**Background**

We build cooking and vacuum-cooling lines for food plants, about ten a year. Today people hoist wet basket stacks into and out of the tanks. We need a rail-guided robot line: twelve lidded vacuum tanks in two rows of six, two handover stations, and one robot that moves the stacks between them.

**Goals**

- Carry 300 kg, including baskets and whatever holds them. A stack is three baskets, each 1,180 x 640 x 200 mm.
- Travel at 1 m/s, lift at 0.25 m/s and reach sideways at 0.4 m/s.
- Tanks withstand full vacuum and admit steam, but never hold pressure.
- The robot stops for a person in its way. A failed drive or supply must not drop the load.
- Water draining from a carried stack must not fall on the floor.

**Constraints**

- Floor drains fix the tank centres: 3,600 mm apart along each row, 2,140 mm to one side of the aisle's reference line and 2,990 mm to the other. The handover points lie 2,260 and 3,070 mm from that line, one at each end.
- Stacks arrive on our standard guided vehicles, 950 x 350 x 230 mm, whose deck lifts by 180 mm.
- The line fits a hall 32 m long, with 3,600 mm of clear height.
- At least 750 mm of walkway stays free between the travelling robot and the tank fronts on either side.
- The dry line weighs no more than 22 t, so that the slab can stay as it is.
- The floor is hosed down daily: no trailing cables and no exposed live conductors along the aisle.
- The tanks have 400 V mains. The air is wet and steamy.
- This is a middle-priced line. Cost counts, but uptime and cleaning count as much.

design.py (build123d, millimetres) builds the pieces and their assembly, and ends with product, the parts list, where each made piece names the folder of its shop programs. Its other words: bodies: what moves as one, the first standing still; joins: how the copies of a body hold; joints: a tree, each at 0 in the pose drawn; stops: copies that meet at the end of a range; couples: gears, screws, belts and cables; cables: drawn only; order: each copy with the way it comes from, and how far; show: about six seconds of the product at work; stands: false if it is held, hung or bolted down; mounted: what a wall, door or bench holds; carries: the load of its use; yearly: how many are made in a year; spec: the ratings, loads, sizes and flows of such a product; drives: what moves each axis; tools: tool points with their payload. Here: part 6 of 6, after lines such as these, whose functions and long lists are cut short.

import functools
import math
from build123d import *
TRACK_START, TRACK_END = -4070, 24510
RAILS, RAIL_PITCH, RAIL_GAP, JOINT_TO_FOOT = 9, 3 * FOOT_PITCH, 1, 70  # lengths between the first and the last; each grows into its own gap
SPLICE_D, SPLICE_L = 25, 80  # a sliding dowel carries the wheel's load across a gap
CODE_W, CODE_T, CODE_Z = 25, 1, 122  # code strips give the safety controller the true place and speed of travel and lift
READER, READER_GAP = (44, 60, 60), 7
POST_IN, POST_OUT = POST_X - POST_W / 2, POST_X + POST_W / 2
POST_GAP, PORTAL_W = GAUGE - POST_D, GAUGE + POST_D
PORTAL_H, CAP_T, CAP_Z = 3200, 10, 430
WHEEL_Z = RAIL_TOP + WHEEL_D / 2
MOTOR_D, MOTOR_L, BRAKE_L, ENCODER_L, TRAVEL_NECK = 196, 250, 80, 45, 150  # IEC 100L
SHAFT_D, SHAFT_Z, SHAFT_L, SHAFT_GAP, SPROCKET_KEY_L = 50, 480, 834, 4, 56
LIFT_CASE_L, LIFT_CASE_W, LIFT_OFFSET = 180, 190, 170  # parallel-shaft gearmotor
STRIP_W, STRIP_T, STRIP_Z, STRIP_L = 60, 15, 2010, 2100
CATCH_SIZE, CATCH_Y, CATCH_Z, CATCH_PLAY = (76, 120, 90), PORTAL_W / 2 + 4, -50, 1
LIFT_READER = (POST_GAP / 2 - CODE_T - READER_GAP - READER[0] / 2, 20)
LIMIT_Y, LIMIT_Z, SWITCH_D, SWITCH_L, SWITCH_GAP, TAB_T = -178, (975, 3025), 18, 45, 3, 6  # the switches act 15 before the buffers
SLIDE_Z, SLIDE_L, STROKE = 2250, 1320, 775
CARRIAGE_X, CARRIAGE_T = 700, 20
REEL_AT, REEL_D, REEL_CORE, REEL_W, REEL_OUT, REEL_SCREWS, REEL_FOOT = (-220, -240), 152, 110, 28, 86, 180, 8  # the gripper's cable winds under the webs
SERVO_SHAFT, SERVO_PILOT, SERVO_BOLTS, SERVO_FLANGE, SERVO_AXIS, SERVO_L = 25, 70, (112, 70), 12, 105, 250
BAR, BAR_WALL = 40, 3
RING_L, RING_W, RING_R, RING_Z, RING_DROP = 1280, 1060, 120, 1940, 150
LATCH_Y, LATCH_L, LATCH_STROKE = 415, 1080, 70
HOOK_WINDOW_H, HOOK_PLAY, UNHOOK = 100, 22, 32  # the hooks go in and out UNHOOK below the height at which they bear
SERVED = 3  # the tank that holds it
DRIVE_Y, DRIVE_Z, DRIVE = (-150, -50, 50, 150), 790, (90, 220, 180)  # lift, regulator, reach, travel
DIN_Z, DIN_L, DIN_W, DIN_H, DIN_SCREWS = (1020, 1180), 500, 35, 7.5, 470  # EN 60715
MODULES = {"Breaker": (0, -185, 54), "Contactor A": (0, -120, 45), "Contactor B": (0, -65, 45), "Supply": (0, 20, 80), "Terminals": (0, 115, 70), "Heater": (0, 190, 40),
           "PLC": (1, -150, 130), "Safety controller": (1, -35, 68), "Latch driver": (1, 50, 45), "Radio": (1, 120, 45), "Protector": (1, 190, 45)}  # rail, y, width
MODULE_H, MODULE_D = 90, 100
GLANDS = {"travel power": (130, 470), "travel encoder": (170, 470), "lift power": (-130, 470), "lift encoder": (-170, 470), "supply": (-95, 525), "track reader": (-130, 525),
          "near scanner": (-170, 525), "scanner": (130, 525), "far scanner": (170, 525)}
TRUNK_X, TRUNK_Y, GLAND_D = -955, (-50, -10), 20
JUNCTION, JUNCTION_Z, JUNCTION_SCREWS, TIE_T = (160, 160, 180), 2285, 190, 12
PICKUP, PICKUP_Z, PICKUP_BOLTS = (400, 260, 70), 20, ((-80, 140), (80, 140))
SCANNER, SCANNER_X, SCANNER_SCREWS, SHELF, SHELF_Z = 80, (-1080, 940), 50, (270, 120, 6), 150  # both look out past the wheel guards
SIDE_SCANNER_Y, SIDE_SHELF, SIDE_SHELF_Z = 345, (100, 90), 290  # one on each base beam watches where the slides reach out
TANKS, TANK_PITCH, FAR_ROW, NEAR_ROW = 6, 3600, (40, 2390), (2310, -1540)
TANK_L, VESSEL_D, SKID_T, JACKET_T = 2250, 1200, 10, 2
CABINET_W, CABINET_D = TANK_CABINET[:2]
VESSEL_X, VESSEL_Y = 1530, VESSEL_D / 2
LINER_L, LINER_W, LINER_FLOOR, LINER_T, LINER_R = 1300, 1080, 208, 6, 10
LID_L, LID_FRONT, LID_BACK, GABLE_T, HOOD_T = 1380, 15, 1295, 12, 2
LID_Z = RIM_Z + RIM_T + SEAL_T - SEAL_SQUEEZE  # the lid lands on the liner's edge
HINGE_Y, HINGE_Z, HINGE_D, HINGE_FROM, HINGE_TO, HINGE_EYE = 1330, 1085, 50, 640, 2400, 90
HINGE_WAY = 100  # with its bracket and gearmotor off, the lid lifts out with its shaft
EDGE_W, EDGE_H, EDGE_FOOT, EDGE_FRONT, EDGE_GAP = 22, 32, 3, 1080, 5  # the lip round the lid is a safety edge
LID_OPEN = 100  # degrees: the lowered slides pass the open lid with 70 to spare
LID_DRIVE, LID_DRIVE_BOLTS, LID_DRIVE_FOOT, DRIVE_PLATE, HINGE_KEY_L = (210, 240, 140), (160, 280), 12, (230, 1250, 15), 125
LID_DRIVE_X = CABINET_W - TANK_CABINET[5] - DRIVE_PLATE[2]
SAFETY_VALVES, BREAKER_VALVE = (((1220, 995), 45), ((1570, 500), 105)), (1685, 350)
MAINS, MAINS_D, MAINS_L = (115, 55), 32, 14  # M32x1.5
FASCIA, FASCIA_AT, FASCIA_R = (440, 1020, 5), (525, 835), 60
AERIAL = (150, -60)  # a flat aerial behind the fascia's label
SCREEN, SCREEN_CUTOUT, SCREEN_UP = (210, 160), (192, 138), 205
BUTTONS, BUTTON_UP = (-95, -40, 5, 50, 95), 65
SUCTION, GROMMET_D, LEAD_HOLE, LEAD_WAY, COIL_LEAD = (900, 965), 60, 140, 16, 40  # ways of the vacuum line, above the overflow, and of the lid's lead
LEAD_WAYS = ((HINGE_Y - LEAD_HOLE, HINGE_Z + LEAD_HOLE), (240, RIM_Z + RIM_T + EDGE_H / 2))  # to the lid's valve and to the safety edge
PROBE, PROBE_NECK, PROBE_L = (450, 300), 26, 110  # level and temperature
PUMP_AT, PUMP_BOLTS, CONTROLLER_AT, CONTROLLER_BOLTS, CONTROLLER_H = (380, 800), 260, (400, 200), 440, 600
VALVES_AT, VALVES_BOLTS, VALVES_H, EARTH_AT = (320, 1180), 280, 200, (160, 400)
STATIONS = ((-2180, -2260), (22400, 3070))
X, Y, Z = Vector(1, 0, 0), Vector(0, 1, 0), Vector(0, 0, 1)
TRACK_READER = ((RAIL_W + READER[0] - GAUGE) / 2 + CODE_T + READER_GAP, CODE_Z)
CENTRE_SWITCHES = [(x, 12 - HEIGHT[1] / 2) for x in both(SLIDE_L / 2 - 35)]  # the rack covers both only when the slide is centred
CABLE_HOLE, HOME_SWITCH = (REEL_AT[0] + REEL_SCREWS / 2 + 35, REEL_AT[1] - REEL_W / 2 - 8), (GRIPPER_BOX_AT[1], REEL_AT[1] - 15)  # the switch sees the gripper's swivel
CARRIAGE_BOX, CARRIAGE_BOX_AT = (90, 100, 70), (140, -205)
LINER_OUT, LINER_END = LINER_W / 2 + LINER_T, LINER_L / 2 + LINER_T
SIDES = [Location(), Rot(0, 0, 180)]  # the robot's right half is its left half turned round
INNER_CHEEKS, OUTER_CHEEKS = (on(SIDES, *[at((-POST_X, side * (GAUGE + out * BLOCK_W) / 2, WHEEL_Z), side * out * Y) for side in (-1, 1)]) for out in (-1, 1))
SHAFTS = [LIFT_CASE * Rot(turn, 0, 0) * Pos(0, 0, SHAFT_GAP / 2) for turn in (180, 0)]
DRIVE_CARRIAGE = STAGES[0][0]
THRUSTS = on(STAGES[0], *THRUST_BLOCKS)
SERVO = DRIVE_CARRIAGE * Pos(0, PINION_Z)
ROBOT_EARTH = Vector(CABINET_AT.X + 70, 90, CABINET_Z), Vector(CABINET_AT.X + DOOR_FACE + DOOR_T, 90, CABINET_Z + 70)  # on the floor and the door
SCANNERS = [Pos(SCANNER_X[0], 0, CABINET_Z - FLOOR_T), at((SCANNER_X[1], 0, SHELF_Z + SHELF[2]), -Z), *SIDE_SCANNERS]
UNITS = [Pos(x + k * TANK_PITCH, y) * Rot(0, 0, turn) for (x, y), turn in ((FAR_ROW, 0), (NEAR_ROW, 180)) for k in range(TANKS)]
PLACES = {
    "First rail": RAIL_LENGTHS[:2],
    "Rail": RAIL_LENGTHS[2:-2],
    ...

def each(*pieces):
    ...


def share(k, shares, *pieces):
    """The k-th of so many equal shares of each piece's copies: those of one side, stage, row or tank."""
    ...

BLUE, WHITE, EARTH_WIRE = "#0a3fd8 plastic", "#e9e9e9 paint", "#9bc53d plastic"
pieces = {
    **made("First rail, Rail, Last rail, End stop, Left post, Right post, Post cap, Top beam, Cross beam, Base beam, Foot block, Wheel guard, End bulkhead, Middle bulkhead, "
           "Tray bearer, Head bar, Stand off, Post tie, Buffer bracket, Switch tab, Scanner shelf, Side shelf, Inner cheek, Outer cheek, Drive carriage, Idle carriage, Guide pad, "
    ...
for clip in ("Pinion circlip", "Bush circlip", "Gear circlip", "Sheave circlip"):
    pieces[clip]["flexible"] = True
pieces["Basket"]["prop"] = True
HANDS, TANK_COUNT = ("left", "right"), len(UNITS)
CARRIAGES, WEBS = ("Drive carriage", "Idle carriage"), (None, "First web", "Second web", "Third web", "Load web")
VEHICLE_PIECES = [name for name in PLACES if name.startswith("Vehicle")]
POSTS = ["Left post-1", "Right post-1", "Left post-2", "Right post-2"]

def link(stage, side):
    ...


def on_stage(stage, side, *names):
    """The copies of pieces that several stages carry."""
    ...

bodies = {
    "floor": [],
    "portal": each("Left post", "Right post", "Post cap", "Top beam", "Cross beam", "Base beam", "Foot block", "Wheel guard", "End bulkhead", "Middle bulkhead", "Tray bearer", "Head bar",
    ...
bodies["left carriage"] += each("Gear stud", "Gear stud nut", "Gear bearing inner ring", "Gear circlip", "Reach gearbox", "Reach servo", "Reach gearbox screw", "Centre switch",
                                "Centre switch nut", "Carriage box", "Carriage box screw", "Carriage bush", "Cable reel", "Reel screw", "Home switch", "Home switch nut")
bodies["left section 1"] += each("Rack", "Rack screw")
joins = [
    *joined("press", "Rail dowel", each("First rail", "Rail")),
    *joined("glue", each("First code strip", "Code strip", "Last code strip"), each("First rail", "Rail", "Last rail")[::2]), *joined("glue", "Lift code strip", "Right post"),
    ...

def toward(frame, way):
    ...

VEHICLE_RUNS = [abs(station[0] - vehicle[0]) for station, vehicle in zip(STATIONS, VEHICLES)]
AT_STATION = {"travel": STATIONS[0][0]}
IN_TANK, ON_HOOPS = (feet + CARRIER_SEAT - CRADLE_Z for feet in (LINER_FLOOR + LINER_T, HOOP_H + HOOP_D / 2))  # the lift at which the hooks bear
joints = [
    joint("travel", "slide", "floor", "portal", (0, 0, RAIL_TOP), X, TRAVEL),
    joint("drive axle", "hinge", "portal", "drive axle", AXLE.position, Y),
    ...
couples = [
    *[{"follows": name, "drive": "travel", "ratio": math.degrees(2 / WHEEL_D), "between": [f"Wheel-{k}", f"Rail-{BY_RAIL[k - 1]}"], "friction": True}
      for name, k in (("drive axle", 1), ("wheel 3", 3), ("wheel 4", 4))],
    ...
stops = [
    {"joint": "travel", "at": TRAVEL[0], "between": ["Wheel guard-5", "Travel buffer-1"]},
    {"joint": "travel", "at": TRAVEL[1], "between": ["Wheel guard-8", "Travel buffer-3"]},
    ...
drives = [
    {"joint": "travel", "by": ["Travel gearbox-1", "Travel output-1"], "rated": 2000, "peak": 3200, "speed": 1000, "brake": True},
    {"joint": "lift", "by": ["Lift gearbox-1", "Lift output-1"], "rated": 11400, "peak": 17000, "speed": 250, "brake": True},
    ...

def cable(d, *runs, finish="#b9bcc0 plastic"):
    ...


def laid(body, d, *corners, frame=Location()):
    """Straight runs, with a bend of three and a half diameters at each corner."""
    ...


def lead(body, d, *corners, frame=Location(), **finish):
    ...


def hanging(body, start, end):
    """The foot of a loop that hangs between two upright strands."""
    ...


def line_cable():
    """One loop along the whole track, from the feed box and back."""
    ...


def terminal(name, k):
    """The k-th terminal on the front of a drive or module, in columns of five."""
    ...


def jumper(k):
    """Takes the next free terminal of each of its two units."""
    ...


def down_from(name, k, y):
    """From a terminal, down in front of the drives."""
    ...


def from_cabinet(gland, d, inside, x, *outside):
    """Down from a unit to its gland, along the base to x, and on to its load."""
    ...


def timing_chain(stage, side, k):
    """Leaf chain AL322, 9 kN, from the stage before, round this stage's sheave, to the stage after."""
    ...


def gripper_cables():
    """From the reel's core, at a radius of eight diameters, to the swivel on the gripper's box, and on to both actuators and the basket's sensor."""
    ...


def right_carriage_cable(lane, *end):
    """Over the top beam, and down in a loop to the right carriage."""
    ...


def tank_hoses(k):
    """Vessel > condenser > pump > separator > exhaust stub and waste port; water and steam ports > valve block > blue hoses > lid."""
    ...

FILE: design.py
def tank_wires(k):
    unit, lid, top = UNITS[k], f"lid {k + 1}", SKID_T + CONTROLLER_H
    wire = functools.partial(lead, "floor", frame=unit)
    (x, y), (pump_x, pump_y), screen = CONTROLLER_AT, PUMP_AT, FASCIA_AT[1] + SCREEN_UP
    side, earth, way, coil = x - CONTROLLER_BOLTS / 2 + 20, Vector(*EARTH_AT, SKID_T + 20), HINGE_Y - LEAD_HOLE / 2, BREAKER_VALVE[0] + COIL_LEAD
    return [
        wire(14, (MAINS[0], CABINET_D - MAINS_L, MAINS[1]), (MAINS[0], y, MAINS[1]), (side, y, MAINS[1])),
        wire(4, (MAINS[0] + 11, CABINET_D - MAINS_L, MAINS[1]), (MAINS[0] + 11, earth.Y + 80, MAINS[1]), earth, finish=EARTH_WIRE),
        wire(4, earth, (earth.X, y + 50, MAINS[1]), (side, y + 50, MAINS[1]), finish=EARTH_WIRE),
        wire(10, (pump_x, y + 100, SKID_T + 150), (pump_x, pump_y - 280, SKID_T + 150)),
        wire(6, (side + 15, y + 100, SKID_T + 100), (side + 15, VALVES_AT[1] - 50, SKID_T + 100)),
        wire(10, (x + 180, y + 60, top), (x + 180, y + 60, top + 150), (LID_DRIVE_X - 72, y + 260, HINGE_Z - 30), (LID_DRIVE_X - 72, HINGE_Y - LID_DRIVE[0] / 2 - 280, HINGE_Z - 30)),
        wire(6, (FASCIA_AT[0], y, top), (FASCIA_AT[0], y, screen), (FASCIA_AT[0], 35 - FASCIA[2], screen)),
        *[wire(5, (FASCIA_AT[0] + u / 2, y - 60, top), (FASCIA_AT[0] + u, y - 60, FASCIA_AT[1] + BUTTON_UP), (FASCIA_AT[0] + u, 45 - FASCIA[2], FASCIA_AT[1] + BUTTON_UP)) for u in BUTTONS],
        wire(5, (x + 180, y - 85, top), (FASCIA_AT[0] + AERIAL[0], y - 85, FASCIA_AT[1] + AERIAL[1]), (FASCIA_AT[0] + AERIAL[0], 45 - FASCIA[2], FASCIA_AT[1] + AERIAL[1])),
        wire(4, (x + 40, LEAD_WAYS[1][0], top), (x + 40, *LEAD_WAYS[1]), (VESSEL_X - LID_L / 2 - EDGE_GAP - EDGE_W, *LEAD_WAYS[1])),
        wire(5, (x + 170, y + 100, PROBE[1]), (x + 170, *PROBE), (VESSEL_X - LINER_END - PROBE_L, *PROBE)),
        cable(4, laid("floor", 4, (x, y, top), (x, y, HINGE_Z + LEAD_HOLE), (CABINET_W - 150, HINGE_Y - LEAD_HOLE, HINGE_Z + LEAD_HOLE), (CABINET_W, HINGE_Y - LEAD_HOLE, HINGE_Z + LEAD_HOLE),
                      frame=unit),
              laid(lid, 4, (VESSEL_X - LID_L / 2, way, HINGE_Z), (coil + 45, way, HINGE_Z), (coil + 45, BREAKER_VALVE[1], HINGE_Z),
                   *[(coil, BREAKER_VALVE[1], z) for z in (HINGE_Z, LID_Z + LINER_T + 156)], frame=unit)),
    ]


BOX_SIDE, BOX_FOOT = CARRIAGE_BOX_AT[0] - CARRIAGE_BOX[0] / 2, SLIDE_Z + CARRIAGE_BOX_AT[1] - CARRIAGE_BOX[1] / 2
DRIVE_FOOT, DRIVE_TOP, JUNCTION_FOOT, LATCH_PLUG = DRIVE_Z - DRIVE[1] / 2, DRIVE_Z + DRIVE[1] / 2, JUNCTION_Z - JUNCTION[1] / 2, RING_Z + 34
BOX_TOP, READER_FOOT = CARRIAGE_BOX_AT[1] + CARRIAGE_BOX[1] / 2, LIFT_READER[1] - READER[1] / 2
PLUG_X, LANE_X, FALL_X, RISE_X, LOOP_Z, LEAD_LANE = -1060, -1130, 850, 735, 1450, -116
AXIS_DRIVES = ("Lift inverter", "Servo drive", "Travel inverter")
DC_LINK = ("Pickup regulator", "Breaker", "Contactor A", "Contactor B", *AXIS_DRIVES)
JUMPERS = [*zip(DC_LINK, DC_LINK[1:]), ("Lift inverter", "Braking resistor"), ("Breaker", "Supply"), ("Supply", "Terminals"), ("Terminals", "Protector"),
           *[("Protector", name) for name in ("Heater", "PLC", "Safety controller", "Latch driver", "Radio", *AXIS_DRIVES)],
           *[("PLC", name) for name in ("Radio", "Safety controller", "Latch driver", *AXIS_DRIVES)],
           *[("Safety controller", name) for name in ("Contactor A", "Contactor B", "Latch driver", *AXIS_DRIVES)]]
BUTTON_BACK = (PLACES["Robot stop button"][0] * Pos(0, 0, -45)).position
FAN_PLUG = (PLACES["Cabinet fan"][0] * Pos(0, 56, -60)).position
SERVO_PLUG = (SERVO * Pos(0, -SERVO_L, -SERVO_AXIS)).position

# Supply rails
#   560 V DC, 11 A: the track's supply cabinet (left out) > Feed box > line cable in the floor > Power pickup > "supply" > Pickup regulator > Breaker >
#   Contactors A and B > the three drives' DC link. The Lift inverter's chopper puts that link on the Braking resistor, with the contactors open too.
#   24 V DC, 20 A: Breaker > Supply > Terminals > Protector, a channel each: Latch driver and Safety controller 6 A; each drive with its brake 3 A;
#   PLC with its sensors and Heater 2 A; Radio and Cabinet fan 1 A. The outputs of Latch driver (4 A) and Safety controller (2 A) trip by themselves.
#   400 V AC, 10 A, each tank: the plant's cable > Mains inlet, whose plug isolates it > Tank controller > Vacuum pump (6.5 A), Lid gearmotor (1.2 A, with brake
#   and encoder), and at 24 V the Touch panel, buttons, Safety edge, Level probe, Valve block and Vacuum breaker.
#   Earth: Mains inlet > Tank earth stud > Tank controller. The robot's supply is isolated; its cabinet, door and frame are bonded at the Robot earth studs.
# Loads, each with its driver or input and its cable
#   Each of the three drives has its 24 V, the fieldbus from the PLC, and safe torque off from the Safety controller.
#   Travel motor (4.8 A, 7.7 A peak) and brake: Travel inverter, "travel power" 4 x 1.5 + 2 x 1 mm2. Its encoder: "travel encoder".
#   Lift motor (6.4 A, 9.6 A peak) and brake: Lift inverter, "lift power" 4 x 1.5 + 2 x 1 mm2. Its encoder: "lift encoder".
#   Reach servo (1.8 A, 3.5 A peak), brake and encoder: Servo drive, by the second trunk, the Junction box and a hanging hybrid cable.
#   Latch actuators (2.5 A each): Latch driver; their end switches and the Basket switch: PLC inputs; all by the first trunk, the Junction box, a hanging cable,
#   the Carriage box, the Cable reel and the Gripper box.
#   Centre, Home and Lift limit switches, Lift readers and Fall catch coils (1.3 A each): Safety controller, by the first trunk. Track reader: "track reader".
# Stop circuit: the Safety controller takes the drives' torque off, opens both contactors and drops the Fall catches
#   for the Robot stop button, for any of the four Safety scanners, and for any Tank stop button or a lost radio link (Tank aerial > Radio, which also brings each lid's state);
#   when a Lift reader shows over 300 mm/s, or the two differ by 10; and when the Track reader shows over 200 mm/s within 700 of a buffer.
#   At a tank, the Tank stop button cuts pump, valves and lid. The lid shuts its last 10 degrees at a fifth of its speed, and the Safety edge reverses it.
#   A tank holds no pressure: steam flows only with the Vacuum breaker open, and the Level probe shuts water and steam off.
cables = [
    line_cable(),
    *[jumper(k) for k in range(len(JUMPERS))],
    from_cabinet("supply", 12, [(PLUG_X + 50, DRIVE_Y[1], DRIVE_FOOT), (PLUG_X + 50, DRIVE_Y[1], 650), (PLUG_X + 50, -95, 595)], -400, (-300, -70, 525), (-300, -70, 55), (-PICKUP[0] / 2, -70, 55)),
    from_cabinet("travel power", 12, [(PLUG_X, 130, DRIVE_FOOT)], -530, (-530, 130, WHEEL_Z + 50)),
    from_cabinet("travel encoder", 8, [(PLUG_X, 170, DRIVE_FOOT)], -200, (-200, 170, WHEEL_Z), (-200, 0, WHEEL_Z), PLACES["Travel encoder"][0].position + X * ENCODER_L),
    from_cabinet("lift power", 12, [(PLUG_X, -130, DRIVE_FOOT)], 210, (210, -130, SHAFT_Z - LIFT_OFFSET + 50)),
    from_cabinet("lift encoder", 8, [(PLUG_X, -170, DRIVE_FOOT)], 540, (540, -170, SHAFT_Z - LIFT_OFFSET), (540, 0, SHAFT_Z - LIFT_OFFSET), PLACES["Lift encoder"][0].position + X * ENCODER_L),
    from_cabinet("track reader", 6, down_from("Safety controller", 10, -130), -55, (-55, -130, CODE_Z), (-55, TRACK_READER[0] + READER[0] / 2, CODE_Z)),
    from_cabinet("scanner", 6, down_from("Safety controller", 11, 130), POST_IN + 30, (POST_IN + 30, 130, SHELF_Z + 12), (POST_IN + 30, 0, SHELF_Z + 12),
                 (SCANNER_X[1] - SCANNER / 2, 0, SHELF_Z + 12)),
    lead("portal", 6, *down_from("Safety controller", 12, -55), (SCANNER_X[0], 0, 400), SCANNERS[0].position),
    *[from_cabinet(gland, 6, down_from("Safety controller", k, side * 170), -160, (-160, side * SIDE_SCANNER_Y, GLANDS[gland][1]),
                   *[(x, side * SIDE_SCANNER_Y, SIDE_SHELF_Z - 20) for x in (-160, -SCANNER / 2)]) for gland, k, side in (("near scanner", 13, -1), ("far scanner", 14, 1))],
    lead("portal", 4, *down_from("Protector", 10, 225), FAN_PLUG - Y * 40, FAN_PLUG),
    lead("portal", 5, *down_from("Terminals", 15, 90), (LANE_X, 90, ROBOT_EARTH[0].Z + 60), ROBOT_EARTH[0] + Z * 20, finish=EARTH_WIRE),
    lead("portal", 5, ROBOT_EARTH[0] + Z * 20, (ROBOT_EARTH[0].X, ROBOT_EARTH[1].Y, ROBOT_EARTH[1].Z), ROBOT_EARTH[1] + X * 20, finish=EARTH_WIRE),
    lead("portal", 5, BUTTON_BACK, BUTTON_BACK + X * 60, terminal("Safety controller", 9) - X * 50, terminal("Safety controller", 9)),
    lead("portal", 12, (TRUNK_X, TRUNK_Y[0], DIN_Z[1] + MODULE_H / 2), (TRUNK_X, TRUNK_Y[0], JUNCTION_FOOT)),
    lead("portal", 12, (PLUG_X, DRIVE_Y[2] + 40, DRIVE_TOP), (PLUG_X, DRIVE_Y[2] + 40, 1290), (TRUNK_X, TRUNK_Y[1], 1290), (TRUNK_X, TRUNK_Y[1], JUNCTION_FOOT)),
    *[lead("portal", 5, (-CARRIAGE_X - SWITCH_GAP - SWITCH_L, LIMIT_Y, z), (-FALL_X, -POST_GAP / 2 + 3, z), (-FALL_X, -POST_GAP / 2 + 3, JUNCTION_Z + side * 110),
           (TRUNK_X + 30, -60, JUNCTION_Z + side * 110), (TRUNK_X + 30, -60, JUNCTION_Z + side * JUNCTION[1] / 2)) for z, side in zip(LIMIT_Z, (-1, 1))],
    *[cable(12, laid("portal", 12, (TRUNK_X, y - 90, JUNCTION_FOOT), (TRUNK_X, y - 90, JUNCTION_FOOT - 60), (-FALL_X, y, JUNCTION_FOOT - 60), (-FALL_X, y, BOX_FOOT)),
            hanging("left carriage", (-FALL_X, y, LOOP_Z), (-RISE_X, y, LOOP_Z)), laid("left carriage", 12, (-RISE_X, y, LOOP_Z + 200), *rest))
      for y, rest in ((120, [(-RISE_X, 120, BOX_FOOT - 250), (-RISE_X, 0, BOX_FOOT - 130), SERVO_PLUG - Z * 50, SERVO_PLUG]), (155, [(-RISE_X, 155, BOX_FOOT)]))],
    *[lead("left carriage", 5, (x, y, CARRIAGE_T - SWITCH_L), (x, y, -55), (x - side * 90, y, -5), (x - side * 190, LEAD_LANE, -5), (CARRIAGE_BOX_AT[0] + side * 15 - 15, LEAD_LANE, -5),
           (CARRIAGE_BOX_AT[0] + side * 15 - 15, LEAD_LANE, -45), (CARRIAGE_BOX_AT[0] + side * 15 - 15, BOX_TOP, -45), frame=DRIVE_CARRIAGE)
      for side, (x, y) in zip((-1, 1), CENTRE_SWITCHES)],
    lead("left carriage", 5, (175, BOX_TOP, -20), (175, CATCH_Z, -5), (CATCH_Y, CATCH_Z, -5), frame=DRIVE_CARRIAGE),
    lead("left carriage", 5, (175, BOX_TOP, -45), (175, READER_FOOT, -45), frame=DRIVE_CARRIAGE),
    lead("left carriage", 5, (*HOME_SWITCH, CARRIAGE_T - SWITCH_L), (*HOME_SWITCH, -50), (0, CARRIAGE_BOX_AT[1], -50), (BOX_SIDE, CARRIAGE_BOX_AT[1], -50), frame=DRIVE_CARRIAGE),
    lead("left carriage", 7, (BOX_SIDE, CARRIAGE_BOX_AT[1], -30), (HOME_SWITCH[0], CARRIAGE_BOX_AT[1], -30), (*CABLE_HOLE, -30), (*CABLE_HOLE, CARRIAGE_T + 30),
         (REEL_AT[0] + 25, CABLE_HOLE[1], CARRIAGE_T + 30), frame=DRIVE_CARRIAGE),
    right_carriage_cable(0, (0, CATCH_Z), (CATCH_Y - 195, CATCH_Z)),
    right_carriage_cable(6, (0, READER_FOOT)),
    *gripper_cables(),
    *[timing_chain(stage, side, k) for side in (0, 1) for stage in (1, 2, 3) for k in (0, 1)],
    *[line for k in range(TANK_COUNT) for line in tank_hoses(k) + tank_wires(k)],
]


def put(names, way=None, travel=0, then=None, *more):
    """One step of assembly; then: the further moves of a way out that turns corners."""
    names = [names] if isinstance(names, str) else names
    if then is not None:
        return {"put": names, "path": [way * travel, then, *more]}
    return {"put": names, **({"from": way, "travel": travel} if travel else {})}


def group(name, steps, *way):
    """What is built aside, and the step that brings it in."""
    return [{"group": name, "steps": steps}, put("@" + name, *way)]


def axially(names, travel, way=Z, then=None):
    """Steps for copies that each come in along their own z, or another axis of their own."""
    steps = {}
    for name in each(names) if isinstance(names, str) else names:
        piece, _, number = name.rpartition("-")
        steps.setdefault(tuple(round(v, 3) + 0 for v in toward(PLACES[piece][int(number) - 1], way)), []).append(name)
    return [put(together, Vector(axis), travel, then) for axis, together in steps.items()]


def unit(names, travel, way=Z):
    """The pieces of one bought unit go in together, along an axis of the first."""
    return {**axially(names[:1], travel, way)[0], "put": names}


def portal_steps():
    return [put("Middle bulkhead-1"), put(each("Base beam"), Z, 400), *axially("Side shelf", 50, X),
            put(share(0, 2, "Wheel guard"), Z, 300), put(each("Foot block"), Z, 100), put(share(1, 2, "Wheel guard"), Z, 300),
            put(share(0, 2, "Post cap"), Z, 50), put(POSTS, Z, 50), put(each("End bulkhead"), Z, PORTAL_H), put(each("Tray bearer"), Z, 3000), put("Scanner shelf-1", X, 400),
            put(share(0, 2, "Buffer bracket") + each("Switch tab"), Z, 2400), *axially(each("Stand off", "Post tie"), 100), put(each("Head bar"), Z, 300),
            put(share(1, 2, "Buffer bracket"), Z, 300), put(each("Top beam"), Z, 300), put(each("Cross beam"), Z, 300), put(share(1, 2, "Post cap"), Z, 50)]


def wheel_steps(k):
    return group(f"wheel set {k}", [put(f"Wheel-{k}"), *[unit([f"Wheel bearing inner ring-{n}", f"Wheel bearing outer ring-{n}"], 40) for n in (k, k + 4)]], toward(OUTER_CHEEKS[k - 1], Z), 300)


def head_steps(side):
    return group(f"{HANDS[side]} head set", [
        put(share(side, 2, "Head axle")), *axially(share(side, 2, "Head key"), 30), *axially(share(side, 2, "Head sprocket"), 120, -Z), *axially(share(2 + side, 4, "Sprocket set screw"), 60),
        *[unit([f"Pillow block-{k}", f"Pillow block inner ring-{k}"], 80, -Z) for k in (2 * side + 1, 2 * side + 2)], *axially(share(side, 2, "Pillow block grub screw"), 60)], Z, 300)


def carriage_steps(side):
    inward, mine = toward(SIDES[side], X), functools.partial(share, side, 2)
    steps = [put(each(CARRIAGES[side])), put(mine("Lift arm", "Guide pad"), -inward, 50), put(mine("Arm lug"), -inward, 150),
             *group(f"{HANDS[side]} comb set", [put(mine("Comb plate")), put(mine("Chain comb"), Y, 50)], Z, 300), *axially(mine("Comb plate washer"), 20, then=inward * -200),
             *axially(mine("Comb plate screw", "Levelling screw"), 70, then=inward * -200), *axially(mine("Guide roller", "Lift reader"), 200), *axially(mine("Lift reader screw"), 200),
             *axially(on_stage(0, side, "Slide roller"), 40)]
    if side == 0:
        steps += [put(each("Reach gearbox", "Reach servo", "Reach output"), -X, 100), *axially(each("Reach gearbox screw", "Gear stud"), 200), *axially("Gear stud nut", 40),
                  put("Pinion-1", X, 40), put("Pinion circlip-1", X, 20),
                  *[step for k in (1, 2) for step in group(f"gear set {k}", [put(f"Rack gear-{k}"), put([f"Gear bearing outer ring-{k}", f"Gear bearing inner ring-{k}"], X, 30)], X, 40)],
                  put(each("Gear circlip"), X, 20), put(each("Carriage box", "Carriage bush"), -X, 200), *axially("Carriage box screw", 120)]
    thrust_sets = [step for k in range(4 * side, 4 * side + 4) for step in group(
        f"thrust set {k + 1}", [put(f"Thrust block-{k + 1}"), *axially(share(k, 8, "Thrust roller"), 40)], toward(THRUSTS[k], Z), STRIP_T + 1, inward * -250)]
    return [*group(f"{HANDS[side]} carriage set", steps, inward, 400, Y * 1500), *thrust_sets, *axially(mine("Fall catch"), 400, X), *axially(mine("Thrust block screw", "Catch screw"), 200)]


def section_steps(stage, side):
    fittings = on_stage(stage, side, "Slide roller", "Outer anchor", "Inner anchor")
    steps = group(link(stage, side) + " set", [put(share(side, 2, WEBS[stage])), *axially(on_stage(stage, side, "Sheave pin"), 60),
                                               *axially(on_stage(stage, side, "Roller track", "Stage stop"), 40), *axially(fittings, 40)], Y, 1400)
    steps += axially(on_stage(stage, side, "Stage dog"), 60)
    if (stage, side) == (1, 0):
        steps += [put("Rack-1", -Z, 200), *axially("Rack screw", 50)]
    if stage == 1:
        steps += axially(share(side, 2, "Stop pin"), 300, -Z)
        steps += [step for anchor, way in zip(on_stage(0, side, "Outer anchor"), (Z, -Z)) for step in axially([anchor], 12, then=way * 100)]
    return steps


def gripper_steps():
    latches = [step for k in (0, 1) for step in group(f"latch set {k + 1}", [
        put(share(k, 2, "Latch beam")), put(share(k, 2, "Hook"), -Z, 100), put(f"Actuator lug-{k + 3}", Z, 60), *axially(share(k, 2, "Latch bush", "Beam cap"), 60),
        *axially(share(k, 2, "Bush circlip"), 30)], Z, 1200)]
    return [put("Lower ring-1"), put("Lower ring-2", -Y, 50), put(each("Lower spine"), Z, 60), put("Centre tie-1", Z, 60), put(each("Ring stub"), Z, 50), put("Upper ring-1", Z, 50),
            put("Upper ring-2", Z, 60), put(each("Gripper bar"), Z, 60), put(each("Upper spine", "Box strap"), Z, 60), put(each("Hanger") + share(0, 2, "Actuator lug"), Z, 50),
            put(each("Hanger flange"), Z, 50), *latches, put(each("Latch collar"), Z, 100), put(each("Guide rod"), Y, 1200), *axially("Rod washer", 20), *axially(each("Rod screw", "Collar set screw"), 300),
            *[put(share(k, 2, "Latch actuator", "Latch actuator rod"), Z, 300) for k in (0, 1)], *axially("Actuator pin", 30), *axially("Basket switch", 60),
            *axially("Basket switch nut", 30), *axially("Gripper box", 300), *axially("Gripper box screw", 300)]


def cabinet_steps():
    return [*group("cabinet", [put("Cabinet floor-1"), put("Robot earth stud-1", Z, 50), put("Cabinet shell-1", Z, 50),
                               put("Cabinet frame-1", -X, 50), put("Cabinet roof-1", Z, 50), *axially("Cable gland", 30),
                               *axially("Gland nut", 30), put("Safety scanner-1", -Z, 30), *axially(share(0, 4, "Scanner screw"), 60, then=X * -200)], -X, 400),
            put("Mounting plate-1", -X, 400), *axially("Cabinet screw", 400), put(each("DIN rail", "Lift inverter", "Pickup regulator", "Servo drive", "Travel inverter", "Braking resistor"), -X, 400),
            *axially(each("DIN rail screw", "Drive screw"), 400), put(each(*MODULES), -X, 400), put("Cabinet gasket-1", -X, 30),
            *group("door", [put("Cabinet door-1"), put("Robot earth stud-2", X, 50)], -X, 50),
            *axially(each("Cabinet door screw", "Robot stop button", "Cabinet fan", "Air outlet"), 80)]


def robot_steps():
    return [
        *portal_steps(),
        *axially("Cable bush", 300), *axially("Strip shim", 30), *axially("Guide strip", 30), *axially("Strip screw", 30), *axially(each("Lift buffer", "Lift code strip", "Lift limit switch"), 60),
        *axially("Limit switch nut", 60),
        put(each("Inner cheek"), -Z, 400), *axially("Cheek dowel", 150), *axially(share(0, 2, "Cheek screw"), 80, then=Z * -500), *axially("Torque bush", 30, then=Z * -500),
        put(each("Travel gearbox", "Travel output", "Travel motor", "Travel brake", "Travel encoder"), -X, 800), *axially("Torque washer", 40), *axially("Travel gearbox screw", 60),
        *[step for k in (1, 2, 3, 4) for step in wheel_steps(k)], *group("axle set", [put("Drive axle-1"), *axially("Axle key", 30)], -Y, 800),
        *axially("Outer cheek", 60), *axially(share(1, 2, "Cheek screw"), 40), *axially("Side roller", 40),
        *axially(share(0, 2, "Hold-down roller"), 22, then=Z * -150), *axially(share(1, 2, "Hold-down roller"), 22, then=Z * -150),
        put(each("Lift gearbox", "Lift output", "Lift motor", "Lift brake", "Lift encoder"), X, 20, Z * 3200), *axially("Lift gearbox screw", 50),
        *[step for k in (0, 1) for step in group(f"{HANDS[k]} shaft set", [put(f"Lift shaft-{k + 1}"), *axially(share(k, 2, "Lift key"), 30)], toward(SHAFTS[k], Z), 1100)],
        *[unit(share(k, 2, "Flange bearing", "Flange bearing inner ring"), 300) for k in (0, 1)], *axially("Flange bearing screw", 200),
        *[step for k in (0, 1) for step in axially(share(k, 2, "Flange bearing grub screw", "Sprocket key"), 50, then=toward(SHAFTS[k], Z) * 300)],
        *[put(f"Drive sprocket-{k}", way, 300) for k, way in ((1, -X), (2, X))], *axially(share(0, 2, "Sprocket set screw"), 60),
        put("Power pickup-1", -Z, 200), *axially("Pickup screw", 40), put("Track reader-1", -Z, 200), *axially("Track reader screw", 100),
        put("Safety scanner-2", Z, 100), put(share(1, 2, "Safety scanner"), -Z, 100), *axially(each("Scanner screw")[2:], 30),
        *group("tray", [put("Drip tray-1"), put(each("Basket locator", "Tray strip"), Z, 80), put("Tray cock-1", -Z, 20)], Z, 100, Y * 1500), *axially("Tray seal", 40), *axially("Tray screw", 40),
        *axially("Pillow block screw", 150), put(share(0, 2, "Take-up nut"), Z, 200), put(each("Head saddle"), Z, 200), *head_steps(0), *head_steps(1),
        *axially("Pillow block washer", 150), put(share(1, 2, "Take-up nut"), Z, 150),
        *carriage_steps(0), *carriage_steps(1), put(each("Centre switch", "Home switch"), X, 80), *axially(each("Centre switch nut", "Home switch nut"), 30, then=Z * -100),
        {"put": each("Lift chain"), "in_place": "wound"},  # laid round its sprockets and closed with a connecting link
        *[step for name in ("Keeper spacer", "Chain keeper", "Keeper screw") for k in (0, 1) for step in axially(share(k, 2, name), 70, then=Z * 350)],
        *[step for stage in (1, 2, 3) for side in (0, 1) for step in section_steps(stage, side)],
        *group("load section", [put("Load web-1"), put(each("Cross member"), X, 50), put("Load web-2", X, 50),
                                *axially(share(3, 4, "Roller track") + share(2, 3, "Inner anchor"), 40)], Y, 1400), *axially(share(2, 3, "Stage dog"), 60),
        *[step for stage in (3, 2, 1) for step in axially(on_stage(stage, 0, "Chain sheave") + on_stage(stage, 1, "Chain sheave"), 100)],
        *axially("Sheave circlip", 100), *axially("Cable reel", 200), *axially("Reel screw", 200),
        *group("gripper set", gripper_steps(), -Z, 30, Y * 1500), *axially("Hanger screw", 80),
        *cabinet_steps(), put("Junction box-1", -X, 50), *axially("Junction box screw", 250),
    ]


def lid_steps(k):
    mine, out = functools.partial(share, k, TANK_COUNT), toward(UNITS[k], X)
    return [*group(f"lid set {k + 1}", [
        put(mine("Lid plate")), put(mine("Lid gable", "Lid rib", "Hose tail"), Z, 50), put(mine("Lid hood"), Z, 150), put(mine("Lid guide"), out, 50), put(mine("Hinge shaft"), out, 1800),
        *axially(mine("Hood grommet", "Gable bush"), 20), put(mine("Tail collar", "Safety valve"), Z, 400), put(mine("Vacuum breaker", "Vacuum breaker coil"), Z, 400)],
        Z, (HINGE_WAY - HINGE_D) / 2 - 1, out * 180, Z * 1400),
        *group(f"hinge set {k + 1}", [put(mine("Hinge bracket")), put(mine("Hinge housing"), out, 50), put(mine("Hinge bush"), out, 60)], out, 200)]


def stack_steps():
    return [*group("carrier", [put("Carrier side-1"), put(each("Carrier end"), -Y, 50), put("Carrier side-2", -Y, 50), put(each("Carrier runner"), -Z, 120)], Z, 2200),
            *[put(basket, Z, 2200) for basket in each("Basket")]]


def row_steps(row):
    """The tanks of one row are built side by side."""
    mine, out, tanks = functools.partial(share, row, 2), toward(UNITS[row * TANKS], X), range(row * TANKS, (row + 1) * TANKS)
    by_door = toward(UNITS[row * TANKS], Vector(-900, -200, 0))
    return [
        put(mine("Skid"), Z, 50), put(mine("Liner rib"), Z, 50), put(mine("Liner"), Z, 900), put(mine("Suction end", "Drain end"), Z, 1100),
        *axially(mine("Long band", "Overflow band"), 100, X), *axially(mine("Band corner"), 100, X), *axially(mine("Short band", "Suction band"), 100, X),
        *axially(mine("Tank earth stud"), 50), put(mine("Jacket"), Z, 1100), put(mine("Jacket back"), Z, 1100), put(mine("Rim"), Z, 50), put(mine("Hinge pad"), out, 50),
        *[unit(share(k, TANK_COUNT, "Drain valve", "Drain valve handle"), 150) for k in tanks],
        put(mine("Service shell"), Z, 1100), put(mine("Drive plate"), -out, 900), put(mine("Service frame"), -out, 50), *axially(mine("Fascia", "Jacket port", "Hose nipple"), 50),
        *axially(mine("Service port", "Blind port"), 50), *axially(mine("Exhaust stub"), 50, -Z), *axially(mine("Suction nipple", "Level probe"), 900),
        *axially(mine("Mains inlet"), 40), *axially(mine("Mains inlet nut", "Grommet", "Lead grommet"), 60, then=Z * 1700),
        put(mine("Condenser deck"), Z, 50), put(mine("Service roof"), Z, 50), *[unit(share(k, TANK_COUNT, "Condenser", "Condenser valve handle"), 400) for k in tanks],
        *axially(mine("Condenser screw"), 400, then=-out * 900),
        put(mine("Lid seal", "Safety edge"), Z, 600), *(stack_steps() if SERVED in tanks else []), *[step for k in tanks for step in lid_steps(k)], *axially(mine("Hinge bracket screw"), 200),
        *axially(mine("Hinge pin"), 100), *axially(mine("Hinge key"), 40, then=-out * 900),
        *[put(share(k, TANK_COUNT, "Lid gearmotor", "Lid output"), -out, 400, by_door) for k in tanks], *axially(mine("Lid gearmotor screw"), 400, then=by_door),
        put(mine("Vacuum pump", "Tank controller", "Valve block"), Z, 60, -out * 900), *axially(mine("Skid screw"), 650, then=-out * 900),
        *[unit(share(k, TANK_COUNT, "Touch panel", "Touch screen"), 80) for k in tanks], *axially(mine("Tank stop button", "Start button", "Lid button", "Tank aerial", "Fascia screw", "Gauge"), 80),
        put(mine("Service gasket"), -out, 30), put(mine("Service door"), -out, 30), *axially(mine("Service door screw", "Door handle"), 50),
    ]


order = [
    put(each("First rail")), *[put(names, X, SPLICE_L) for k in range(RAILS + 1) for names in (share(k, RAILS + 1, "Rail dowel"), each("Rail", "Last rail")[2 * k:2 * k + 2])],
    put(each("Rail foot"), -Z, 40), put(each("First code strip", "Code strip", "Last code strip"), Y, 20, Z * 100), put("Feed box-1", Z, 200),
    *group("robot", robot_steps(), -X, POST_OUT + 200 - TRACK_START), put(each("End stop"), Z, 50), *axially(each("End stop screw", "Travel buffer"), 120),
    *row_steps(0), *row_steps(1), put(each("Hoop foot"), Z, 50), put(each("Hoop"), Z, 50), *[put(share(k, 2, *VEHICLE_PIECES), Z, 500) for k in (0, 1)],
]

FAR_TANK = {"travel": FAR_ROW[0] + SERVED * TANK_PITCH + VESSEL_X, "reach": (FAR_ROW[1] + VESSEL_Y) / 4}
OPEN, SHUT = ({"latch 1": stroke, "latch 2": stroke} for stroke in (LATCH_STROKE, 0))

product = {
    "name": "Rail-guided portal robot line for tending twelve vacuum tanks",
    "yearly": 10,
    "pieces": pieces,
    "bodies": bodies,
    "joins": joins,
    "joints": joints,
    "couples": couples,
    "stops": stops,
    "drives": drives,
    "tools": [{"on": "Centre tie-1", "at": [0, 0, RING_Z - RING_DROP - BAR / 2], "payload_kg": 300}],
    "carries": [{"on": each("Hook"), "newtons": 3000}],
    "cables": cables,
    "order": order,
    "show": [
        {"move": {"travel": FAR_TANK["travel"], "lift": 300, f"lid {SERVED + 1}": LID_OPEN, **OPEN}, "seconds": 1.5},
        {"move": {"reach": FAR_TANK["reach"]}, "seconds": 0.8},
        {"move": {"lift": IN_TANK - UNHOOK}, "seconds": 0.7},
        {"move": SHUT, "seconds": 0.2},
        {"move": {"lift": IN_TANK}, "seconds": 0.1},
        {"move": {"lift": 400, "stack": 400 - IN_TANK}, "seconds": 1},
        {"move": {"lift": IN_TANK, "stack": 0}, "seconds": 1},
        {"move": {"lift": IN_TANK - UNHOOK}, "seconds": 0.1},
        {"move": OPEN, "seconds": 0.2},
        {"move": {"lift": 300}, "seconds": 0.6},
        {"move": {"reach": 0}, "seconds": 0.7},
        {"move": {**AT_STATION, f"lid {SERVED + 1}": 0, "vehicle 1": VEHICLE_RUNS[0]}, "seconds": 1.5},
        {"move": {"reach": STATIONS[0][1] / 4, "vehicle 1": 0}, "seconds": 0.7},
        {"move": {"lift": ON_HOOPS - UNHOOK}, "seconds": 0.6},
    ],
    "stands": False,
    "mounted": each("Rail foot", "Feed box", "Skid", "Hoop foot"),  # anchored to the floor
    "spec": {"grams": 19600000, "volts": 400, "hot": {"Heater-1": 70}},  # the tanks' mains; the robot runs on 560 V DC from its pick-up
}
